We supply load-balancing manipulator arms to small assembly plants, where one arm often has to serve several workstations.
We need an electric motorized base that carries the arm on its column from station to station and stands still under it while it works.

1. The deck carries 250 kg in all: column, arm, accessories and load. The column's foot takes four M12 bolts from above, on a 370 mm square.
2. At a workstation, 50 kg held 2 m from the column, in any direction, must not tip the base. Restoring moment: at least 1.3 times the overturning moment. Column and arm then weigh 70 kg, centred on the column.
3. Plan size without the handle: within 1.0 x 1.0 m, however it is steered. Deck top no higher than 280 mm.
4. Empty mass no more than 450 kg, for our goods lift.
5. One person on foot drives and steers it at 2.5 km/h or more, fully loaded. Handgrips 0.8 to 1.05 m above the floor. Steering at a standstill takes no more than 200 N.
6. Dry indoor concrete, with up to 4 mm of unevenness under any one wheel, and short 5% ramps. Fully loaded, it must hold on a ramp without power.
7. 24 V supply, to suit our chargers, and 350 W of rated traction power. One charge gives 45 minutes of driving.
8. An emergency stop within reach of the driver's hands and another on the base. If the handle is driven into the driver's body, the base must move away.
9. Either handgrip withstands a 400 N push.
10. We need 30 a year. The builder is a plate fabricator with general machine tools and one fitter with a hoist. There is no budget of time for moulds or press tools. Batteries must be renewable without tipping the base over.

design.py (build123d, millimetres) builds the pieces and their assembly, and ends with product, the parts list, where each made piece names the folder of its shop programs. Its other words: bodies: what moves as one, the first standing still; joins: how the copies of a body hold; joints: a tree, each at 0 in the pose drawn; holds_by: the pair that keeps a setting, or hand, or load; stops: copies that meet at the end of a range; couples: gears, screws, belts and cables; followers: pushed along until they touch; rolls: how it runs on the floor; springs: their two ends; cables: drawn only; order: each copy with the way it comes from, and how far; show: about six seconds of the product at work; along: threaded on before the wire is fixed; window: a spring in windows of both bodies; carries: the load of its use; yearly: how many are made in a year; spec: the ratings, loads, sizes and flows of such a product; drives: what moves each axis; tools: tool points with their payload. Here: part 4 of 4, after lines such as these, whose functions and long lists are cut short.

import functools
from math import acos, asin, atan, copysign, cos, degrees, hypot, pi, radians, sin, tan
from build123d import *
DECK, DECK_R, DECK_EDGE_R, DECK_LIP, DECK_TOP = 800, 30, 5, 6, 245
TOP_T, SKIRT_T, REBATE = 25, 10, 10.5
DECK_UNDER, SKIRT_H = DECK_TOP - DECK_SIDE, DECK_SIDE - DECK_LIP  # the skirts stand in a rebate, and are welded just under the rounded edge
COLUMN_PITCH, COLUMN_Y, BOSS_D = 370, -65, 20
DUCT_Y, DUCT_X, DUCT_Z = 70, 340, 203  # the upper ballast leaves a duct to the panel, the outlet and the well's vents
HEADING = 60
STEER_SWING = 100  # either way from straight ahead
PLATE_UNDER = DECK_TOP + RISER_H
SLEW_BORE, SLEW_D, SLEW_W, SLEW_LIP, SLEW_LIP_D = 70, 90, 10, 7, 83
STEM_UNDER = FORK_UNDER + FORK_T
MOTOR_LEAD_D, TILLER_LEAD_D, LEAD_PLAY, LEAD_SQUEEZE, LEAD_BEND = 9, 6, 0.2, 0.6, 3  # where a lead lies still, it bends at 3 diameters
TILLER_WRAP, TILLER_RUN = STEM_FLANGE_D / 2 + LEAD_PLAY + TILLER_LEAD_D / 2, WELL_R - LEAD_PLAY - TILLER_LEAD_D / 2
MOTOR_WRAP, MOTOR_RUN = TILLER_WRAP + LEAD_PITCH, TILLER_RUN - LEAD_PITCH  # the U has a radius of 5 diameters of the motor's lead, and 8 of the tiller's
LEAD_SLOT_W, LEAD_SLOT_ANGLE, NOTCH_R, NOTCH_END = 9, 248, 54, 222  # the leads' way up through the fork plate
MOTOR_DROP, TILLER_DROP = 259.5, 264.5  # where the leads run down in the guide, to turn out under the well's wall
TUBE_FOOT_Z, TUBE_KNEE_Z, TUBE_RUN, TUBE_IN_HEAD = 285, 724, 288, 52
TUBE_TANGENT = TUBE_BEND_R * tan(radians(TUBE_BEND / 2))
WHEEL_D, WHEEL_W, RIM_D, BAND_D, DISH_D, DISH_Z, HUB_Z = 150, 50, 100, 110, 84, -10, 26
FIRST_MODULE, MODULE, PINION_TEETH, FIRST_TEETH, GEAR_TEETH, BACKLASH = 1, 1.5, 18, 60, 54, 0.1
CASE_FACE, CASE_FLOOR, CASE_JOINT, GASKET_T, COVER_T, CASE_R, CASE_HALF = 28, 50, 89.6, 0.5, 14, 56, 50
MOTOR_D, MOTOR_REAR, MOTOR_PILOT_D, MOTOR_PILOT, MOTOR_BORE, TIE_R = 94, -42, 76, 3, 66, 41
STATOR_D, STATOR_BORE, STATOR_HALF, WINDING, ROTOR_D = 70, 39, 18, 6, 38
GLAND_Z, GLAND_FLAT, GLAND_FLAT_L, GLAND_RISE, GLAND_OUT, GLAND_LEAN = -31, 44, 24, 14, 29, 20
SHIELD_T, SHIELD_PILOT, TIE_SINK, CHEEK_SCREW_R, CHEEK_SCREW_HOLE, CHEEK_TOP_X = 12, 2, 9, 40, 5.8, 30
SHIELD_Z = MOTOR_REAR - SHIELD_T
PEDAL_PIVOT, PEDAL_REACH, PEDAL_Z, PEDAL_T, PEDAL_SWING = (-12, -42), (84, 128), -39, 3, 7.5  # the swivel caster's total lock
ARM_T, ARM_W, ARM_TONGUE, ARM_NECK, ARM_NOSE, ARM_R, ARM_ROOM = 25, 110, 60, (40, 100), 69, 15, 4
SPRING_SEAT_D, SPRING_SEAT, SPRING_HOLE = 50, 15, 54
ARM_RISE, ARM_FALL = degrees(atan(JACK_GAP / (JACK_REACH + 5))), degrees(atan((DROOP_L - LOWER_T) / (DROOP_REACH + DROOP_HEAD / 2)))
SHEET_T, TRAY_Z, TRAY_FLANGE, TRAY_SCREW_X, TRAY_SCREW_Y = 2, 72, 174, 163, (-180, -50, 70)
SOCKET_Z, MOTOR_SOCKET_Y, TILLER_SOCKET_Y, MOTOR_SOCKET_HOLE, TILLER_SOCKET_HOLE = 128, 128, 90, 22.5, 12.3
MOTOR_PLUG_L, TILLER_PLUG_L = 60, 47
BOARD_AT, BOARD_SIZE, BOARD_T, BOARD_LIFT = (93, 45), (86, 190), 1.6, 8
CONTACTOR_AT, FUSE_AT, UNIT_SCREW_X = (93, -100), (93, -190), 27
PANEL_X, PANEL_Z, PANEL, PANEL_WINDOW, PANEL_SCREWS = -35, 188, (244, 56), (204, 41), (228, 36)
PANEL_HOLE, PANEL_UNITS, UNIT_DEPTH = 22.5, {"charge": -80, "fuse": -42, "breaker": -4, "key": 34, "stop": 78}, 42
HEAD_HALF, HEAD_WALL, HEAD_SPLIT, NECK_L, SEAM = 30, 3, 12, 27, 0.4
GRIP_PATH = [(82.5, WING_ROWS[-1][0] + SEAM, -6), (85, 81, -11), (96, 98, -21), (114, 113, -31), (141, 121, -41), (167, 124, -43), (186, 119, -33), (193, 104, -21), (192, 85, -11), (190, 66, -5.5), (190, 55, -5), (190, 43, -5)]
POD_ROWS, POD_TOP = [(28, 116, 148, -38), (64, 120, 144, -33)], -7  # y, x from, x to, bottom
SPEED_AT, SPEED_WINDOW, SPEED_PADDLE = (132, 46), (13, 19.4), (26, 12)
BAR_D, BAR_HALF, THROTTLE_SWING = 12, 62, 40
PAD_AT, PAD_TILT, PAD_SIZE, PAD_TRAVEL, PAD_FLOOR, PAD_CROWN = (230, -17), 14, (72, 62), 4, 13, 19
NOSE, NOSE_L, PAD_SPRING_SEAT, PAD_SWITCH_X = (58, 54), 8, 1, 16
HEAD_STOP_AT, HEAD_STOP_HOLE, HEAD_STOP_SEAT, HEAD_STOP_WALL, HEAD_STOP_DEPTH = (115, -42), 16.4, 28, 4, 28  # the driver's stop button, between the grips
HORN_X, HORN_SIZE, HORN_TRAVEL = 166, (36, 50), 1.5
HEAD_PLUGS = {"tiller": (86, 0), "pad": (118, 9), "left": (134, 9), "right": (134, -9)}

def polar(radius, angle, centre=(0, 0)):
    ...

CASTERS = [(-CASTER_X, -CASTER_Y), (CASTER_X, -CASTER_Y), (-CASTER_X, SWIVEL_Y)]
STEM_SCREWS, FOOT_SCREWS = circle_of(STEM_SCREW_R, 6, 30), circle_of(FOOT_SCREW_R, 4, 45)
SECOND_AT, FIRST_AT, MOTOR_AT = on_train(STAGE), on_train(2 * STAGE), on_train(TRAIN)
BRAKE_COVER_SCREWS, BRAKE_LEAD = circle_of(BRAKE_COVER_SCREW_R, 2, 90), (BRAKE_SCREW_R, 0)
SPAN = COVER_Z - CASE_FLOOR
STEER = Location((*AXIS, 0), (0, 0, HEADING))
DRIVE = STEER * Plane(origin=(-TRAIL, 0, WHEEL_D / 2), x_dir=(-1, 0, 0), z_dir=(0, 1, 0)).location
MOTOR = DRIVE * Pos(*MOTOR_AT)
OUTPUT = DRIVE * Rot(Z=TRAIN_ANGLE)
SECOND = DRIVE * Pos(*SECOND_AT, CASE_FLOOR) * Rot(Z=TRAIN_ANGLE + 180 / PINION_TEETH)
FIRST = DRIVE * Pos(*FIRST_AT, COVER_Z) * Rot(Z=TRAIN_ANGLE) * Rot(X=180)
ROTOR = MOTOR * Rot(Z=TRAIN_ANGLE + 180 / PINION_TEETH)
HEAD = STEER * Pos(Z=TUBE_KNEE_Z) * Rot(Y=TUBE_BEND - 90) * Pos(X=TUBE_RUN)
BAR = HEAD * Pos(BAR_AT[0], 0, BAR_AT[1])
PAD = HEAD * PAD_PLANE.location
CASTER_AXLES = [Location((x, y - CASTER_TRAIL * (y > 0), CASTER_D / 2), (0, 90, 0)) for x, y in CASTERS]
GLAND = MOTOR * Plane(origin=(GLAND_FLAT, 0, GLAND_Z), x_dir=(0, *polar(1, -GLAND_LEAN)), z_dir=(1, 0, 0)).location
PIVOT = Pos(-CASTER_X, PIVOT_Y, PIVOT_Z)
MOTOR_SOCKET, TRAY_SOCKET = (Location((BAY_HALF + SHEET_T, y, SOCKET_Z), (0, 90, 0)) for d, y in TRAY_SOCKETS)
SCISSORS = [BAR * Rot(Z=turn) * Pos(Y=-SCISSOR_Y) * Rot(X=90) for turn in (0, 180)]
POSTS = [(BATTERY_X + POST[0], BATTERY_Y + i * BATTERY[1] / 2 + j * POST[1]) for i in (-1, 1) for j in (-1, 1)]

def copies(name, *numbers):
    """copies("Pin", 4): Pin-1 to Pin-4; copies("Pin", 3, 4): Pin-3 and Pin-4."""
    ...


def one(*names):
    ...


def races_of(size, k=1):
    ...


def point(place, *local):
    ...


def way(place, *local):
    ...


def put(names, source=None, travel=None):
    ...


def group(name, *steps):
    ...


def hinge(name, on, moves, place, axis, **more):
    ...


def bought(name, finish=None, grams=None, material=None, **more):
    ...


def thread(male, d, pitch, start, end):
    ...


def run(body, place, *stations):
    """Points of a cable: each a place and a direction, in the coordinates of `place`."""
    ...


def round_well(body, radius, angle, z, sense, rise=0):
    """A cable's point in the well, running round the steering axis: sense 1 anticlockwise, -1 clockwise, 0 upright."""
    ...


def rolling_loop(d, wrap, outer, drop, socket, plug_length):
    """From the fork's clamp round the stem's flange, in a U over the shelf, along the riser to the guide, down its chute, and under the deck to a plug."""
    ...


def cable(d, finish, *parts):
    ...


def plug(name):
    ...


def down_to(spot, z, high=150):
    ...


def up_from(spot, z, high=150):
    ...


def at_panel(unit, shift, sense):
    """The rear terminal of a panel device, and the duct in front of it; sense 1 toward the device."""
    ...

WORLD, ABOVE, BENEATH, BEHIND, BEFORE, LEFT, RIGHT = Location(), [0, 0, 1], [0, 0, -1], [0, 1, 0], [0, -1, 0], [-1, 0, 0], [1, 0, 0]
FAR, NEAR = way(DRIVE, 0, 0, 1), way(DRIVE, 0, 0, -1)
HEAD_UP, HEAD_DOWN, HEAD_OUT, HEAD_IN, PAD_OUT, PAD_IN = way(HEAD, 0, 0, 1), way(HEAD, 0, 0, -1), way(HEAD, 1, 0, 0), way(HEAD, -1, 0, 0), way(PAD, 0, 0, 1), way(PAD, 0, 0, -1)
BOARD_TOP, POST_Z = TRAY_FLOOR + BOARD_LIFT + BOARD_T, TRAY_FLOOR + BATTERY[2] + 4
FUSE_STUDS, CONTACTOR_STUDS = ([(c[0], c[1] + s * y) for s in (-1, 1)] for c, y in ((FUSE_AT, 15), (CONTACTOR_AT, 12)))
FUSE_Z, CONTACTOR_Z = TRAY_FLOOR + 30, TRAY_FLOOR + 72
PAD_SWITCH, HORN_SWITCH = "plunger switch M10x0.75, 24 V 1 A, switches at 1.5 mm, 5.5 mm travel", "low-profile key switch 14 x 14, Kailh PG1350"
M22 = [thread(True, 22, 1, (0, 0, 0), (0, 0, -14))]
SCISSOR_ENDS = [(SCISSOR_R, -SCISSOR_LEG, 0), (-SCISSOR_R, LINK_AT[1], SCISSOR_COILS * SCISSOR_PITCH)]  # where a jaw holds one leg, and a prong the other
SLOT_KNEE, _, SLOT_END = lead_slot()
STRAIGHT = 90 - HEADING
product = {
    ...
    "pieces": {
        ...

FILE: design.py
        "Battery": bought("sealed lead battery 12 V 26 Ah, 175 x 166 x 125", "#55585c plastic", 8300, "ABS"),
        "Battery pad": bought("self-adhesive foam pad 40x40x5", "black rubber", 1.5, "foam"),
        "Contactor": bought("DC contactor 24 V coil, 80 A", "black plastic", 200, "PA6-GF30"),
        "Fuse holder": bought("MIDI fuse holder with 60 A fuse", "black plastic", 45, "PA6-GF30"),
        "Charge socket": bought("3-pole charge socket 24 V 5 A with inhibit pin, 22 mm", "chrome", 40, "brass", threads=M22),
        "Control fuse": bought("panel fuse holder with 6.3 A fuse, 22 mm", "black plastic", 20, "PA6-GF30", threads=M22),
        "Breaker": bought("circuit breaker and main switch 40 A 32 V, 22 mm", "black plastic", 50, "PA6-GF30", threads=M22),
        "Key switch": bought("key switch 24 V 5 A, 22 mm", "chrome", 45, "brass", threads=M22),
        "Stop button": bought("emergency stop switch, normally closed, 24 V 5 A, 22 mm", "#d01818 plastic", 45, "PA6-GF30", threads=M22),
        "Head stop button": bought("emergency stop switch, normally closed, 24 V 3 A, 16 mm", "#d01818 plastic", 23, "PA6-GF30", threads=[thread(True, 16, 1, (0, 0, 0), (0, 0, -12))]),
        "Stop nut": bought("panel nut M16x1", "black plastic", 1, "PA6-GF30", threads=[thread(False, 16, 1, (0, 0, 0), (0, 0, 4))]),
        "Panel nut": bought("panel nut M22x1", "black plastic", 2, "PA6-GF30", threads=[thread(False, 22, 1, (0, 0, 0), (0, 0, 4))]),
        "Pad switch": bought(PAD_SWITCH, "black plastic", 5, "PA6", threads=[thread(True, 10, 0.75, (0, 0, -20), (0, 0, -2))]),
        "Switch nut": bought("panel nut M10x0.75", "chrome", 1, "brass", threads=[thread(False, 10, 0.75, (0, 0, 0), (0, 0, 2.5))]),
        "Pad plunger": bought(PAD_SWITCH, "white plastic", 1, "acetal (POM)"),
        "Horn switch": bought(HORN_SWITCH, "black plastic", 1, "PA6"),
        "Horn stem": bought(HORN_SWITCH, "white plastic", 0.3, "acetal (POM)"),
        "Speed switch": bought("snap-in rocker switch with paddle 26 x 12, 24 V 1 A", "#9a9ba0 plastic", 5, "PA6"),
        **{name: bought(size) for name, size in {
            "Caster axle": "ISO4017 M10x70", "Caster nut": "ISO7040 M10", "Caster bolt": "ISO4017 M10x20", "Underside screw": "ISO4762 M6x12", "Strap nut": "CLINCH M5", "Strap screw": "ISO4762 M5x12",
            "Unit nut": "CLINCH M4", "Unit screw": "ISO4762 M4x8", "Standoff": "STANDOFF M3x10", "Board screw": "ISO4762 M3x8", "Panel screw": "ISO4762 M5x10", "Dowel": "ISO2338 5x16", "Foot dowel": "ISO2338 5x16",
            "Stop screw": "ISO4762 M8x20", "Stem screw": "ISO10642 M6x16", "Case screw": "ISO10642 M8x25", "Cheek top screw": "ISO10642 M5x20", "Cheek screw": "ISO4762 M5x20", "Clamp screw": "ISO10642 M3x20",
            "Cover screw": "ISO4762 M5x20", "Wheel screw": "ISO4762 M8x20", "Tie screw": "ISO4762 M4x80", "Brake screw": "ISO4762 M3x25", "Brake cover screw": "ISO4762 M3x8", "Tube screw": "ISO7380 M6x16", "Tube washer": "ISO7089 M6",
            "Wing screw": "ISO4762 M4x40", "Wing insert": "INSERT M4x6", "Lug screw": "ISO10642 M3x8", "Lug insert": "INSERT M3x4", "Link screw": "ISO4762 M3x10", "Magnet": "MAGNET 6x6",
            "Head board screw": "TAPPING 2.9x9.5", "Pivot pin": "ISO2338 16x100", "Block screw": "ISO4762 M8x60", "Bar screw": "ISO4762 M3x20", "Shelf screw": "ISO7380 M4x20"}.items()},
        **{name: bought(size, "stainless steel") for name, size in {"Plate washer": "ISO7089 M10", "Plate bolt": "ISO4017 M10x40", "Ring screw": "ISO4762 M6x20", "Foot screw": "ISO4762 M6x16",
                                                                     "Clip hole screw": "ISO4026 M8x12"}.items()},
        "Tube spacer": bought("compression limiter 6.4x8x4", "zinc steel", 0.6, "steel"),
    },
    "bodies": {
        "frame": [],
        "steering": one("Stem", "Fork plate", "Fork cheek", "Lead clamp", "Tiller tube", "Tube nut", "Tiller foot", "Steering bearing inner", "Gearcase", "Gasket", "Gearcase cover", "Bearing 6001 outer", "Bearing 6205 outer", "Bearing 6003 outer",
                        "Shaft seal", "Motor stator", "Hall ring", "Motor housing", "End shield", "Gland", "Brake", "Brake plate", "Release screw", "Brake cover", "Release plug", "Head body", "Head cover", "Left grip", "Right grip", "Cross bar",
                        "Pad spring", "Pad switch", "Switch nut", "Head board", "Horn switch", "Lens", "Head stop button", "Stop nut") + ["Tiller socket-2", "Tiller plug-2", "Socket nut-2"]
        + [copy for name, count in {"Stem screw": 6, "Dowel": 4, "Foot dowel": 2, "Case screw": 4, "Cheek top screw": 2, "Cheek screw": 4, "Clamp screw": 2, "Foot screw": 4, "Cover screw": 9, "Bearing 6002 outer": 5, "Tie screw": 4, "Brake screw": 3,
                                    "Brake cover screw": 2, "Tube screw": 2, "Wing screw": 2, "Wing insert": 2, "Lug screw": 2, "Lug insert": 2, "Tube washer": 2, "Tube spacer": 2, "Speed switch": 2, "Head board screw": 4,
                                    "Grease plug": 2, "Throttle spring": 2, "Bar screw": 4}.items() for copy in copies(name, count)],
        "drive wheel": one("Output shaft", "Output gear", "Output key", "Circlip", "Wheel centre", "Tyre band", "Drive tyre", "Wheel key", "End washer", "Wheel screw", "Bearing 6205 inner", "Bearing 6003 inner"),
        "second shaft": one("Pinion shaft", "Second gear", "Gear key", "Gear spacer") + copies("Bearing 6002 inner", 2),
        "first shaft": ["Pinion shaft-2", "First gear-1", "Gear key-2", "Gear spacer-2"] + copies("Bearing 6002 inner", 3, 4),
        "rotor": one("Rotor shaft", "Motor rotor", "Brake key", "Brake disc", "Bearing 6001 inner") + ["Bearing 6002 inner-5"],
        "throttles": one("Left throttle", "Right throttle", "Rocker", "Link rod", "Magnet") + copies("Link screw", 2),
        "belly pad": one("Belly pad"),
        "plunger": one("Pad plunger"),
        "horn key": one("Horn key", "Horn stem"),
        "caster arm": one("Caster arm", "Pivot pin", "Jack screw", "Jack nut", "Swivel caster plate") + copies("Caster bolt", 9, 12),
        "swivel fork": ["Swivel caster fork-1", "Caster sleeve-3", "Caster axle-3", "Caster nut-3"],
        "pedal": one("Swivel caster pedal"),
        **{f"caster wheel {k}": [f"Caster wheel-{k}", f"Caster tread-{k}"] for k in (1, 2, 3)},
    },
    "joins": [
        # Every screw of the drive, the steering and the throttles goes in with medium threadlocker.
        # Each bearing is pressed on its shaft first, by its inner ring. The outer rings slip into their seats: those in the gearcase are bonded, those in its cover and in the end shield float.
        # The rotor's two bearings are sealed and greased for life (2RS): the front one keeps the gear grease from the motor and the brake.
        # MAG welds; those under the deck's edge are ground flush
        *[[copy, "Top plate-1", "weld"] for copy in one("Front skirt", "Rear skirt", "Well wall", "Upper ballast", "Riser")],
        ["Lower ballast-1", "Upper ballast-1", "weld"], ["Front skirt-1", "Rear skirt-1", "weld"], ["Tiller foot-1", "Tiller tube-1", "weld"],
        *[[copy, "Top plate-1", "press"] for copy in copies("Column boss", 4)],
        ["Pivot pin-1", "Caster arm-1", "press"], *[[f"Pivot bush-{k}", f"Pivot block-{k}", "press"] for k in (1, 2)],
        *[[copy, "Tray-1", "press"] for copy in copies("Strap nut", 2) + copies("Unit nut", 4) + copies("Standoff", 6)],
        *[[copy, "Stem-1", "press"] for copy in copies("Foot dowel", 2)],
        *[[copy, "Fork plate-1", "press"] for copy in copies("Dowel", 2)],
        *[[copy, "Gearcase-1", "press"] for copy in copies("Dowel", 3, 4) + ["Shaft seal-1"]],
        *[[copy, "Gearcase-1", "glue"] for copy in ("Bearing 6002 outer-1", "Bearing 6002 outer-3", "Bearing 6002 outer-5", "Bearing 6205 outer-1")],  # retaining compound
        *[[f"Bearing 6002 inner-{k}", f"Pinion shaft-{(k + 1) // 2}", "press"] for k in (1, 2, 3, 4)],
        *[[copy, "Output shaft-1", "press"] for copy in one("Bearing 6205 inner", "Bearing 6003 inner")],
        *[[copy, "Rotor shaft-1", "press"] for copy in ("Bearing 6002 inner-5", "Bearing 6001 inner-1")],
        ["Tyre band-1", "Wheel centre-1", "press"], ["Release plug-1", "Brake cover-1", "press"],
        ["Motor rotor-1", "Rotor shaft-1", "glue"], ["Motor stator-1", "Motor housing-1", "glue"], ["Tube nut-1", "Tiller tube-1", "glue"],  # retaining compound
        *[[copy, "Head cover-1", "press"] for copy in copies("Wing insert", 2) + copies("Lug insert", 2)],  # melted in with a hot tip
        *[[copy, "Tray-1", "rests"] for copy in copies("Battery", 2)],  # the frame shuts them in with room for their cases' tolerance, and the strap's pads press them down
        *[[copy, "Battery strap-1", "glue"] for copy in copies("Battery pad", 2)], ["Heat pad-1", "Tray-1", "glue"], ["Lens-1", "Head cover-1", "glue"], ["Magnet-1", "Rocker-1", "glue"],
        *[[f"Post boot-{k}", f"Battery-{(k + 1) // 2}", "press"] for k in (1, 2, 3, 4)],
        *[[copy, "Head body-1", "press"] for copy in copies("Speed switch", 2)],  # their legs snap under the pods' 2 mm tops
        ["Horn switch-1", "Head board-1", "solder"], ["Horn key-1", "Horn stem-1", "press"],
    ],
    "joints": [
        hinge("steer", "frame", "steering", STEER * Pos(Z=PLATE_UNDER + SLEW_LIP + SLEW_W / 2), (0, 0, 1), range=[STRAIGHT - STEER_SWING, STRAIGHT + STEER_SWING], holds_by="hand"),
        hinge("travel", "steering", "drive wheel", DRIVE, (0, 0, 1)),
        hinge("second shaft", "steering", "second shaft", DRIVE * Pos(*SECOND_AT, CASE_FLOOR + SPAN / 2), (0, 0, 1)),
        hinge("first shaft", "steering", "first shaft", DRIVE * Pos(*FIRST_AT, CASE_FLOOR + SPAN / 2), (0, 0, 1)),
        hinge("rotor", "steering", "rotor", MOTOR, (0, 0, 1)),
        hinge("throttle", "steering", "throttles", BAR, (0, 1, 0), range=[-THROTTLE_SWING, THROTTLE_SWING]),  # the springs hold it in the middle with 140 N mm; 5 degrees either way count as neutral
        {"name": "belly pad", "type": "slide", "on": "steering", "moves": "belly pad", "at": point(PAD, 0, 0, NOSE_L), "axis": PAD_IN, "range": [0, PAD_TRAVEL]},
        {"name": "plunger", "type": "slide", "on": "steering", "moves": "plunger", "at": point(PAD, PAD_SWITCH_X, 0, NOSE_L), "axis": PAD_IN, "range": [0, PAD_TRAVEL]},
        {"name": "horn", "type": "slide", "on": "steering", "moves": "horn key", "at": point(HEAD, HORN_X, 0, 20), "axis": HEAD_DOWN, "range": [0, HORN_TRAVEL], "holds_by": ["Horn switch-1", "Horn stem-1"]},
        hinge("caster arm", "frame", "caster arm", PIVOT, (1, 0, 0), range=[-round(ARM_FALL, 2), round(ARM_RISE, 2)], holds_by="load"),
        hinge("swivel", "caster arm", "swivel fork", Pos(*CASTERS[2], DECK_UNDER - 15), (0, 0, 1)),
        hinge("pedal", "swivel fork", "pedal", Pos(*CASTERS[2], DECK_UNDER) * Pos(0, *PEDAL_PIVOT), (1, 0, 0), range=[0, PEDAL_SWING], holds_by=one("Swivel caster pedal", "Swivel caster fork")),  # holds the base while the arm works
        *[hinge(f"caster {k}", "swivel fork" if k == 3 else "frame", f"caster wheel {k}", place, (0, 0, 1)) for k, place in enumerate(CASTER_AXLES, 1)],
    ],
    "stops": [
        *[{"joint": "steer", "at": STRAIGHT + s * STEER_SWING, "between": ["Fork plate-1", "Stop bush-1"]} for s in (-1, 1)],
        {"joint": "caster arm", "at": round(ARM_RISE, 2), "between": ["Jack screw-1", "Upper ballast-1"]},
        {"joint": "caster arm", "at": -round(ARM_FALL, 2), "between": ["Caster arm-1", "Droop screw-1"]},
        *[{"joint": "throttle", "at": s * THROTTLE_SWING, "between": ["Link rod-1", "Head body-1"]} for s in (-1, 1)],
        {"joint": "belly pad", "at": 0, "between": ["Belly pad-1", "Cross bar-1"]},
        {"joint": "belly pad", "at": PAD_TRAVEL, "between": ["Belly pad-1", "Head body-1"]},
        *[{"joint": "horn", "at": at, "between": ["Horn stem-1", "Horn switch-1"]} for at in (0, HORN_TRAVEL)],
    ],
    "couples": [
        {"follows": "second shaft", "drive": "travel", "ratio": -GEAR_TEETH / PINION_TEETH, "between": ["Pinion shaft-1", "Output gear-1"]},
        {"follows": "first shaft", "drive": "second shaft", "ratio": -GEAR_TEETH / PINION_TEETH, "between": ["Pinion shaft-2", "Second gear-1"]},
        {"follows": "rotor", "drive": "first shaft", "ratio": -FIRST_TEETH / PINION_TEETH, "between": ["Rotor shaft-1", "First gear-1"]},
    ],
    "followers": [{"joint": "plunger", "between": ["Pad plunger-1", "Belly pad-1"], "toward": -1}],
    "springs": [
        *[{"copy": f"Throttle spring-{k}", "from": ["steering", point(place, *SCISSOR_ENDS[0])], "to": ["throttles", point(place, *SCISSOR_ENDS[1])], "window": True} for k, place in enumerate(SCISSORS, 1)],
        {"copy": "Arm spring-1", "from": ["frame", [*CASTERS[2], DECK_TOP - TOP_T]], "to": ["caster arm", [*CASTERS[2], DECK_UNDER + ARM_T - SPRING_SEAT]]},
        {"copy": "Pad spring-1", "from": ["steering", point(PAD, 0, 0, PAD_SPRING_SEAT)], "to": ["belly pad", point(PAD, 0, 0, PAD_FLOOR)]},
    ],
    # 1.1 Nm (2.2 peak) x 30 x 0.92; 3000 rpm / 30 is 2.8 km/h. The brake holds 75 Nm at the wheel; a 5% slope asks 24 Nm with the full load.
    "drives": [{"joint": "travel", "by": ["Motor stator-1", "Motor rotor-1"], "rated": 30, "peak": 60, "speed": 600, "brake": True}],
    "tools": [{"on": "Top plate-1", "at": [0, COLUMN_Y, DECK_TOP], "payload_kg": 250}],
    "carries": [{"on": ["Top plate-1"], "newtons": 2500}],
    "rolls": {"along": [0, 1, 0], "wheels": [[f"caster {k}", f"Caster tread-{k}"] for k in (1, 2, 3)]},
    # Traction rail: two batteries in series, 24 V, 17 A rated and 34 A peak, in 6 mm2: plus > 60 A fuse > 40 A breaker > contactor > wheel board > minus.
    # Control rail: 24 V, 1 A, from the breaker through the 6.3 A fuse, the key and the panel's stop button to the wheel board, and on through two cores of the tiller lead and the
    #   head's stop button. It feeds the contactor's coil, the brake, the precharge and both regulators, so the key or either stop button cuts the drive and sets the brake.
    #   The panel loom also brings the charge socket's inhibit pin. The contactor closes only once the bridge's capacitors are charged; a charged rail at key-on tells of a welded contact.
    # Charge rail: 28.8 V, 4 A, from the socket through the same fuse to the breaker's load side, and to the board's minus.
    # Gate rail: 12 V, 0.1 A, and logic rail: 5 V, 0.5 A, from the wheel board's regulators, for its gate drivers and the horn, and for its controller, the Hall ring and the head board.
    # Motor (three half bridges, each cut off at 40 A), Hall ring (three inputs), winding thermistor (one input), brake (low-side switch, 0.42 A): the motor lead, chain cable 3 x 2.5 + 8 x 0.25 mm2.
    # Throttle sensors, horn key, pad switch, speed switches, charge LEDs: the head board, through six cores of the tiller lead, chain cable 8 x 0.25 mm2.
    # Both leads plug into the tray's side from under the deck, and the tiller lead into the head's neck, so drive and head come off with tray and head shut.
    # The leads of the tray and the panel are long enough to lay each beside its opening; they are drawn without these loops
    "cables": [
        cable(5, "red", run("frame", WORLD, ((POSTS[0][0], POSTS[0][1], POST_Z + 2), (1, 0, 0)), ((55, -190, POST_Z + 2), (1, -0.3, 0)), *down_to(FUSE_STUDS[0], FUSE_Z, 165))),
        cable(5, "black", run("frame", WORLD, ((*POSTS[1], POST_Z + 2), (0, 1, 0)), ((*POSTS[2], POST_Z + 2), (0, 1, 0)))),
        cable(5, "black", run("frame", WORLD, ((*POSTS[3], POST_Z + 2), (1, 0, 0)), ((52, 88, POST_Z + 2), (1, -0.5, 0)), ((90, 20, 185), (0.4, -1, -0.4)), *down_to(plug("minus"), BOARD_TOP, 135))),
        cable(5, "red", run("frame", WORLD, *up_from(FUSE_STUDS[1], FUSE_Z, 170), ((70, -125, 213), (0, 1, 0)), ((62, 140, 213), (0, 1, 0)), *at_panel("breaker", -5, 1))),
        cable(5, "red", run("frame", WORLD, *at_panel("breaker", 5, -1), ((72, 140, 213), (0, -1, 0)), ((85, -70, 213), (0, -1, 0)), *down_to(CONTACTOR_STUDS[0], CONTACTOR_Z, 170))),
        cable(5, "red", run("frame", WORLD, *up_from(CONTACTOR_STUDS[1], CONTACTOR_Z, 155), ((82, -59, 185), (-0.38, 1, 0)), *down_to(plug("plus"), BOARD_TOP, 155))),
        cable(3, "grey", run("frame", WORLD, ((CONTACTOR_AT[0] - 19, CONTACTOR_AT[1] + 14, 110), (-1, 0, 0)), ((53, -60, 115), (0, 1, 0)), ((53, 65, 115), (0, 1, 0)), ((*plug("coil"), BOARD_TOP), (0, 0, -1)))),
        cable(5, "grey", run("frame", WORLD, *up_from(plug("panel"), BOARD_TOP, 170), ((50, 150, DUCT_Z), (-0.6, 1, 0)), *at_panel("stop", 4, 1))),
        *[cable(2, "grey", run("frame", WORLD, *[((PANEL_X - PANEL_UNITS[unit] + shift, DECK / 2 + SHEET_T - UNIT_DEPTH - out, PANEL_Z + lift), towards) for unit, shift, out, towards in
                                               ((a, 0, 0, (0, -1, 0)), (a, (PANEL_UNITS[a] - PANEL_UNITS[b]) / 2, 18, (1, 0, 0)), (b, 0, 0, (0, 1, 0)))]))
          for a, b, lift in (("stop", "key", -4), ("key", "fuse", -7), ("breaker", "fuse", -4.5), ("fuse", "charge", -7))],
        cable(4, "black", run("frame", WORLD, *at_panel("charge", 0, -1), ((70, 175, DUCT_Z), (0.3, -1, 0)), *down_to((plug("panel")[0] + 7, plug("panel")[1]), BOARD_TOP, 165))),
        cable(MOTOR_LEAD_D, "black", run("steering", GLAND, ((GLAND_OUT - 8, 0, GLAND_RISE), (1, 0, 0)), ((GLAND_OUT, 0, GLAND_RISE), (1, 0, 0))), run("steering", STEER, ((-66.5, -37, 266), (0.08, 0.57, 0.82))),
              rolling_loop(MOTOR_LEAD_D, MOTOR_WRAP, MOTOR_RUN, MOTOR_DROP, MOTOR_SOCKET, MOTOR_PLUG_L)),
        *[cable(3, colour, run("frame", MOTOR_SOCKET, ((-4, 4 * k - 4, -12), (0, 0, -1))), run("frame", WORLD, ((plug(phase)[0] - 4, 108, SOCKET_Z + 4), (0, -1, 0)), ((plug(phase)[0], plug(phase)[1] + 30, SOCKET_Z), (0, -1, -0.2)), ((*plug(phase), BOARD_TOP), (0, 0, -1))))
          for k, (phase, colour) in enumerate(zip("WVU", ("green", "yellow", "blue")))],
        cable(4, "grey", run("frame", MOTOR_SOCKET, ((4, 3, -12), (0, 0, -1))), run("frame", WORLD, *down_to(plug("motor"), BOARD_TOP, 102))),
        cable(4, "grey", run("frame", TRAY_SOCKET, ((0, 0, -12), (0, 0, -1))), run("frame", WORLD, ((105, 100, SOCKET_Z - 8), (-1, 1, -0.3)), *down_to(plug("tiller"), BOARD_TOP, 96))),
        cable(2, "white", run("steering", MOTOR, ((GLAND_FLAT - 10, 0, GLAND_Z), (-1, 0, 0)), ((BRAKE_LEAD[0], 0, MOTOR_REAR + SHIELD_PILOT), (0, 0, -1)), ((*BRAKE_LEAD, SHIELD_Z), (0, 0, -1)))),
        cable(3.2, "grey", run("steering", MOTOR, ((GLAND_FLAT - 10, -2, GLAND_Z), (-1, -0.6, 0)), ((*polar(23, -45), -STATOR_HALF - WINDING - BOARD_T), (-0.5, -0.5, 1)))),
        *[cable(3, colour, run("steering", MOTOR, ((GLAND_FLAT - 10, 2, GLAND_Z), (-1, 0.6, 0)), ((*polar(28, 25), GLAND_Z - 3 * k), (*polar(1, 115), 0)), ((*polar(30.5, 55 + 25 * k), -STATOR_HALF - WINDING), (*polar(1, 145 + 25 * k), 1))))
          for k, colour in enumerate(("blue", "yellow", "green"))],
        cable(TILLER_LEAD_D, "grey", run("steering", HEAD, ((TUBE_IN_HEAD - TILLER_PLUG_L, 0, 0), (-1, 0, 0)), ((TUBE_TANGENT - TUBE_RUN, 0, 0), (-1, 0, 0))),
              run("steering", STEER * Rot(Z=LEAD_SLOT_ANGLE), ((0, 0, TUBE_KNEE_Z - TUBE_TANGENT), (0, 0, -1)), ((-6, 0, STEM_UNDER + 16), (0, 0, -1)), ((14, 0, STEM_UNDER - 4), (1, 0, 0)), ((hypot(*SLOT_KNEE), 0, STEM_UNDER - 4), (1, 0, 0))),
              [round_well("steering", TILLER_WRAP, HEADING + SLOT_END, STEM_UNDER - 4, -1)], rolling_loop(TILLER_LEAD_D, TILLER_WRAP, TILLER_RUN, TILLER_DROP, TRAY_SOCKET, TILLER_PLUG_L)),
        cable(3.5, "grey", run("steering", HEAD, ((TUBE_IN_HEAD + 12, 0, 0), (1, 0, 0)), ((HEAD_PLUGS["tiller"][0] - 12, 0, 0), (1, 0, 0)), ((*HEAD_PLUGS["tiller"], HEAD_SPLIT), (0, 0, 1)))),
        *[cable(1.4, "red", run("steering", HEAD, ((TUBE_IN_HEAD + 12, 3 * s, -3), (1, 0, -0.2)), ((HEAD_STOP_AT[0] - 12, 3 * s, -4), (1, 0, 0)), ((HEAD_STOP_AT[0], 3 * s, HEAD_STOP_AT[1] + HEAD_STOP_DEPTH), (0, 0, -1)))) for s in (-1, 1)],
        *[cable(1.4, colour, run("steering", PAD, ((PAD_SWITCH_X, core, NOSE_L - 20), (0, 0, -1))),
                run("steering", HEAD, ((203, core, -38), (-1, 0, -0.3)), ((170, core, -38), (-1, 0, 0.1)), ((135, 8 + core, -16), (-1, 0.2, 1)), ((HEAD_PLUGS["pad"][0] - core, HEAD_PLUGS["pad"][1], HEAD_SPLIT), (0, 0, 1))))
          for core, colour in ((-1, "red"), (1, "black"))],
        *[cable(1.4, colour, run("steering", HEAD * Pos(X=core), ((SPEED_AT[0], s * (SPEED_AT[1] + 3.5 * core), POD_TOP - 16), (0, -s, 0)), ((SPEED_AT[0], s * 32, POD_TOP - 16), (0, -s, 0)),
                                 ((SPEED_AT[0], s * 22, POD_TOP - 15), (0, -s, 0.3)), ((*HEAD_PLUGS[side], HEAD_SPLIT), (0, 0, 1))))
          for s, side in ((-1, "right"), (1, "left")) for core, colour in ((-1, "blue"), (1, "black"))],
    ],
    "order": [
        put("Top plate-1"), put("Upper ballast-1", BENEATH, 30), put("Lower ballast-1", BENEATH, 45), put("Well wall-1", BENEATH, 70), put("Front skirt-1", BENEATH, 90), put("Rear skirt-1", BENEATH, 90), put("Riser-1", ABOVE, 20),
        put(copies("Column boss", 4), BENEATH, 95),
        group("arm", put("Caster arm-1"), put("Pivot pin-1", RIGHT, 85), group("jack", put("Jack screw-1"), put("Jack nut-1", ABOVE, 45)), put("@jack", BENEATH, 40), put("Arm spring-1", ABOVE, 20),
              *[step for k, out, inward in ((1, LEFT, RIGHT), (2, RIGHT, LEFT)) for step in (group(f"block {k}", put(f"Pivot block-{k}"), put(f"Pivot bush-{k}", inward, 20)), put(f"@block {k}", out, 30))]),
        put("@arm", BENEATH, 75), put(copies("Block screw", 4), BENEATH, 65), put("Droop screw-1", BENEATH, 65),
        *[step for k, fork in enumerate((["Fixed caster bracket-1"], ["Fixed caster bracket-2"], one("Swivel caster plate", "Swivel caster fork", "Swivel caster pedal")), 1) for step in (
            put(fork, BENEATH, 30), put(copies("Caster bolt", 4 * k - 3, 4 * k), BENEATH, 22), put([f"Caster wheel-{k}", f"Caster tread-{k}", f"Caster sleeve-{k}"], BENEATH, 120),
            put(f"Caster axle-{k}", LEFT, 72), put(f"Caster nut-{k}", RIGHT, 20))],
        group("panel", put("Panel-1"), put(one("Charge socket", "Control fuse", "Breaker", "Key switch", "Stop button"), BEHIND, 45), put(copies("Panel nut", 5), BEFORE, 45)),
        put("@panel", BEHIND, 50), put(copies("Panel screw", 4), BEHIND, 15), put("Pocket cover-1", BENEATH, 20), put(copies("Underside screw", 7, 10), BENEATH, 15),
        group("tray", put("Tray-1"), put(copies("Strap nut", 2) + copies("Unit nut", 4) + copies("Standoff", 6), BENEATH, 15), put("Heat pad-1", ABOVE, 90), put(one("Contactor", "Fuse holder", "Wheel board"), ABOVE, 90),
              put(copies("Unit screw", 4) + copies("Board screw", 6), ABOVE, 90), put(one("Motor socket", "Tiller socket"), RIGHT, 40), put(["Panel nut-6", "Socket nut-1"], LEFT, 20),
              put("Battery frame-1", ABOVE, 90), put("Battery-1", ABOVE, 90), put("Battery-2", ABOVE, 90), put(copies("Post boot", 4), ABOVE, 15),
              group("strap", put("Battery strap-1"), put(copies("Battery pad", 2), BENEATH, 130)), put("@strap", ABOVE, 135), put(copies("Strap screw", 2), ABOVE, 90)),
        put("@tray", BENEATH, 60), put(copies("Underside screw", 6), BENEATH, 15),
        group("drive",
              put("Gearcase-1"), put(copies("Dowel", 3, 4), FAR, 15),

              group("train", put("Output shaft-1"), put(races_of(6205), NEAR, 65), put("Output key-1", way(OUTPUT, 1, 0, 0), 10), put("Output gear-1", FAR, 50), put("Circlip-1", FAR, 35), put(races_of(6003), FAR, 15),
                    group("second", put("Pinion shaft-1"), put("Gear key-1", way(SECOND, 1, 0, 0), 12), put("Second gear-1", FAR, 30), put("Gear spacer-1", FAR, 15), put(races_of(6002, 1), NEAR, 15), put(races_of(6002, 2), FAR, 15)),
                    put("@second", way(OUTPUT, 1, 0, 0), 40),
                    group("first", put("Pinion shaft-2"), put("Gear key-2", way(FIRST, 1, 0, 0), 12), put("First gear-1", NEAR, 30), put("Gear spacer-2", NEAR, 15), put(races_of(6002, 3), NEAR, 15), put(races_of(6002, 4), FAR, 15)),
                    put("@first", way(OUTPUT, 1, 0, 0), 30)),
              put("@train", FAR, 105), put("Gasket-1", FAR, 20), put("Gearcase cover-1", FAR, 20), put(copies("Cover screw", 9), FAR, 28), put("Shaft seal-1", NEAR, 50),
              group("rotor", put("Rotor shaft-1"), put(races_of(6002, 5), NEAR, 110), put("Motor rotor-1", NEAR, 90), put(races_of(6001), NEAR, 30)), put("@rotor", NEAR, 45),
              group("stator", put("Motor housing-1"), put(one("Motor stator", "Hall ring"), FAR, 60), put("Gland-1", way(MOTOR, 1, 0, 0), 12)), put("@stator", NEAR, 100),
              put("End shield-1", NEAR, 30), put(copies("Tie screw", 4), NEAR, 92), put(copies("Grease plug", 2), FAR, 12),  # the grease goes in before the upper plug
              put("Brake key-1", way(ROTOR, 1, 0, 0), 10), put(one("Brake", "Brake disc", "Brake plate", "Release screw"), NEAR, 20), put(copies("Brake screw", 3), NEAR, 35),
              put("Brake cover-1", NEAR, 30), put(copies("Brake cover screw", 2), NEAR, 12), put("Release plug-1", NEAR, 8),
              put("Wheel key-1", way(OUTPUT, 1, 0, 0), 10), group("wheel", put("Wheel centre-1"), put(one("Tyre band", "Drive tyre"), NEAR, 55)), put("@wheel", NEAR, 110), put("End washer-1", NEAR, 20), put("Wheel screw-1", NEAR, 35),
              put("Fork cheek-1", NEAR, 35), put(copies("Cheek screw", 4), NEAR, 25), put("Fork plate-1", ABOVE, 15), put(copies("Case screw", 4) + copies("Cheek top screw", 2), ABOVE, 30),
              put(copies("Dowel", 2), ABOVE, 15), put("Stem-1", ABOVE, 15), put(copies("Stem screw", 6), ABOVE, 40),  # the tiller lead is laid in the fork's slot before the stem goes on
              put("Lead clamp-1", ABOVE, 15), put(copies("Clamp screw", 2), ABOVE, 25),
              group("plate", put("Teardrop plate-1"), put(one("Steering bearing inner", "Steering bearing outer"), ABOVE, 20), put("Bearing ring-1", ABOVE, 10), put(copies("Ring screw", 10), ABOVE, 30),
                    put("Clip hole screw-1", ABOVE, 15), put("Stop bush-1", BENEATH, 10), put("Stop screw-1", BENEATH, 40),
                    put(["Lead guide-1", *copies("Shelf spacer", 2)], BENEATH, 15), put("Lead shelf-1", BENEATH, 125), put(copies("Shelf screw", 4), BENEATH, 25)),
              put("@plate", ABOVE, 150), put(copies("Foot dowel", 2), ABOVE, 30),
              group("tiller", put("Tiller tube-1"), put("Tiller foot-1", BENEATH, 30), put("Tube nut-1", HEAD_OUT, 45)), put("@tiller", ABOVE, 35),
              *[{"put": [f"Foot screw-{k}"], "path": [[0, 0, 25], [200 * v for v in way(STEER, *p, 0)]]} for k, p in enumerate(FOOT_SCREWS, 1)]),
        put("@drive", ABOVE, 290), put(copies("Plate washer", 6), ABOVE, 10), put(copies("Plate bolt", 6), ABOVE, 45), put(one("Motor plug", "Tiller plug"), RIGHT, 20),
        group("head",
              put("Head body-1"), put(one("Pad switch", "Pad plunger"), PAD_OUT, 25), {"put": ["Switch nut-1"], "path": [[12 * v for v in PAD_IN], [70 * v for v in HEAD_UP]]},
              put("Tiller socket-2", HEAD_IN, 70), {"put": ["Socket nut-2"], "path": [[12 * v for v in HEAD_OUT], [40 * v for v in HEAD_UP]]}, put("Head stop button-1", HEAD_DOWN, 35), put("Stop nut-1", HEAD_UP, 60),
              put("Pad spring-1", PAD_OUT, 15), put("Belly pad-1", PAD_OUT, 65), put(copies("Speed switch", 2), HEAD_UP, 20),
              group("rocker", put("Rocker-1"), put("Magnet-1", HEAD_UP, 8), put("Throttle spring-1", NEAR, 12), put("Throttle spring-2", FAR, 12)), put("@rocker", HEAD_UP, 50), put(one("Cross bar", "Link rod"), NEAR, 100),
              put(copies("Bar screw", 2), HEAD_UP, 30),
              group("board", put("Head board-1"), put(one("Horn switch", "Horn stem"), HEAD_UP, 10)), put("@board", HEAD_UP, 20), put(copies("Head board screw", 4), HEAD_UP, 15), put("Horn key-1", HEAD_UP, 15),
              group("lid", put("Head cover-1"), put(copies("Wing insert", 2), HEAD_DOWN, 10), put("Lug insert-1", NEAR, 8), put("Lug insert-2", FAR, 8), put("Lens-1", HEAD_UP, 15)),
              put("@lid", HEAD_UP, 30), put("Lug screw-1", NEAR, 12), put("Lug screw-2", FAR, 12),
              put("Left throttle-1", FAR, 40), put("Right throttle-1", NEAR, 40), put("Link screw-1", NEAR, 35), put("Link screw-2", FAR, 35),
              put("Left grip-1", FAR, 35), put("Right grip-1", NEAR, 35), put(copies("Bar screw", 3, 4), HEAD_OUT, 30), put(copies("Wing screw", 2), HEAD_DOWN, 55),
              put("Tiller plug-2", HEAD_IN, 55)),  # on its lead, drawn a hand's width out of the tube
        put("@head", HEAD_OUT, 60), put(copies("Tube spacer", 2), HEAD_DOWN, 15), put(copies("Tube washer", 2), HEAD_DOWN, 15), put(copies("Tube screw", 2), HEAD_DOWN, 20),
    ],
    "show": [
        {"move": {"steer": STRAIGHT}, "seconds": 0.8},
        {"move": {"throttle": 30}, "seconds": 0.3},
        {"move": {"roll": round(pi * WHEEL_D), "travel": 360}, "seconds": 1.6},
        {"move": {"throttle": -30}, "seconds": 0.4},
        {"move": {"roll": 0, "travel": 0}, "seconds": 1.6},
        {"move": {"throttle": 0, "steer": STRAIGHT + 70}, "seconds": 0.9},
        {"move": {"steer": STRAIGHT - 70, "belly pad": PAD_TRAVEL}, "seconds": 1.2},
        {"move": {"steer": 0, "belly pad": 0}, "seconds": 0.6},
    ],
    "spec": {"grams": 400000, "volts": 24, "watts": 350, "mates": [["Top plate-1", "holes 370"]],
             "loads": [{"on": "Left grip-1", "newtons": 400, "way": BENEATH, "at": point(HEAD, *GRIP_PATH[5])}, {"joint": "steer", "newtons": 400}, {"joint": "travel", "newton_metres": 75}]},
}
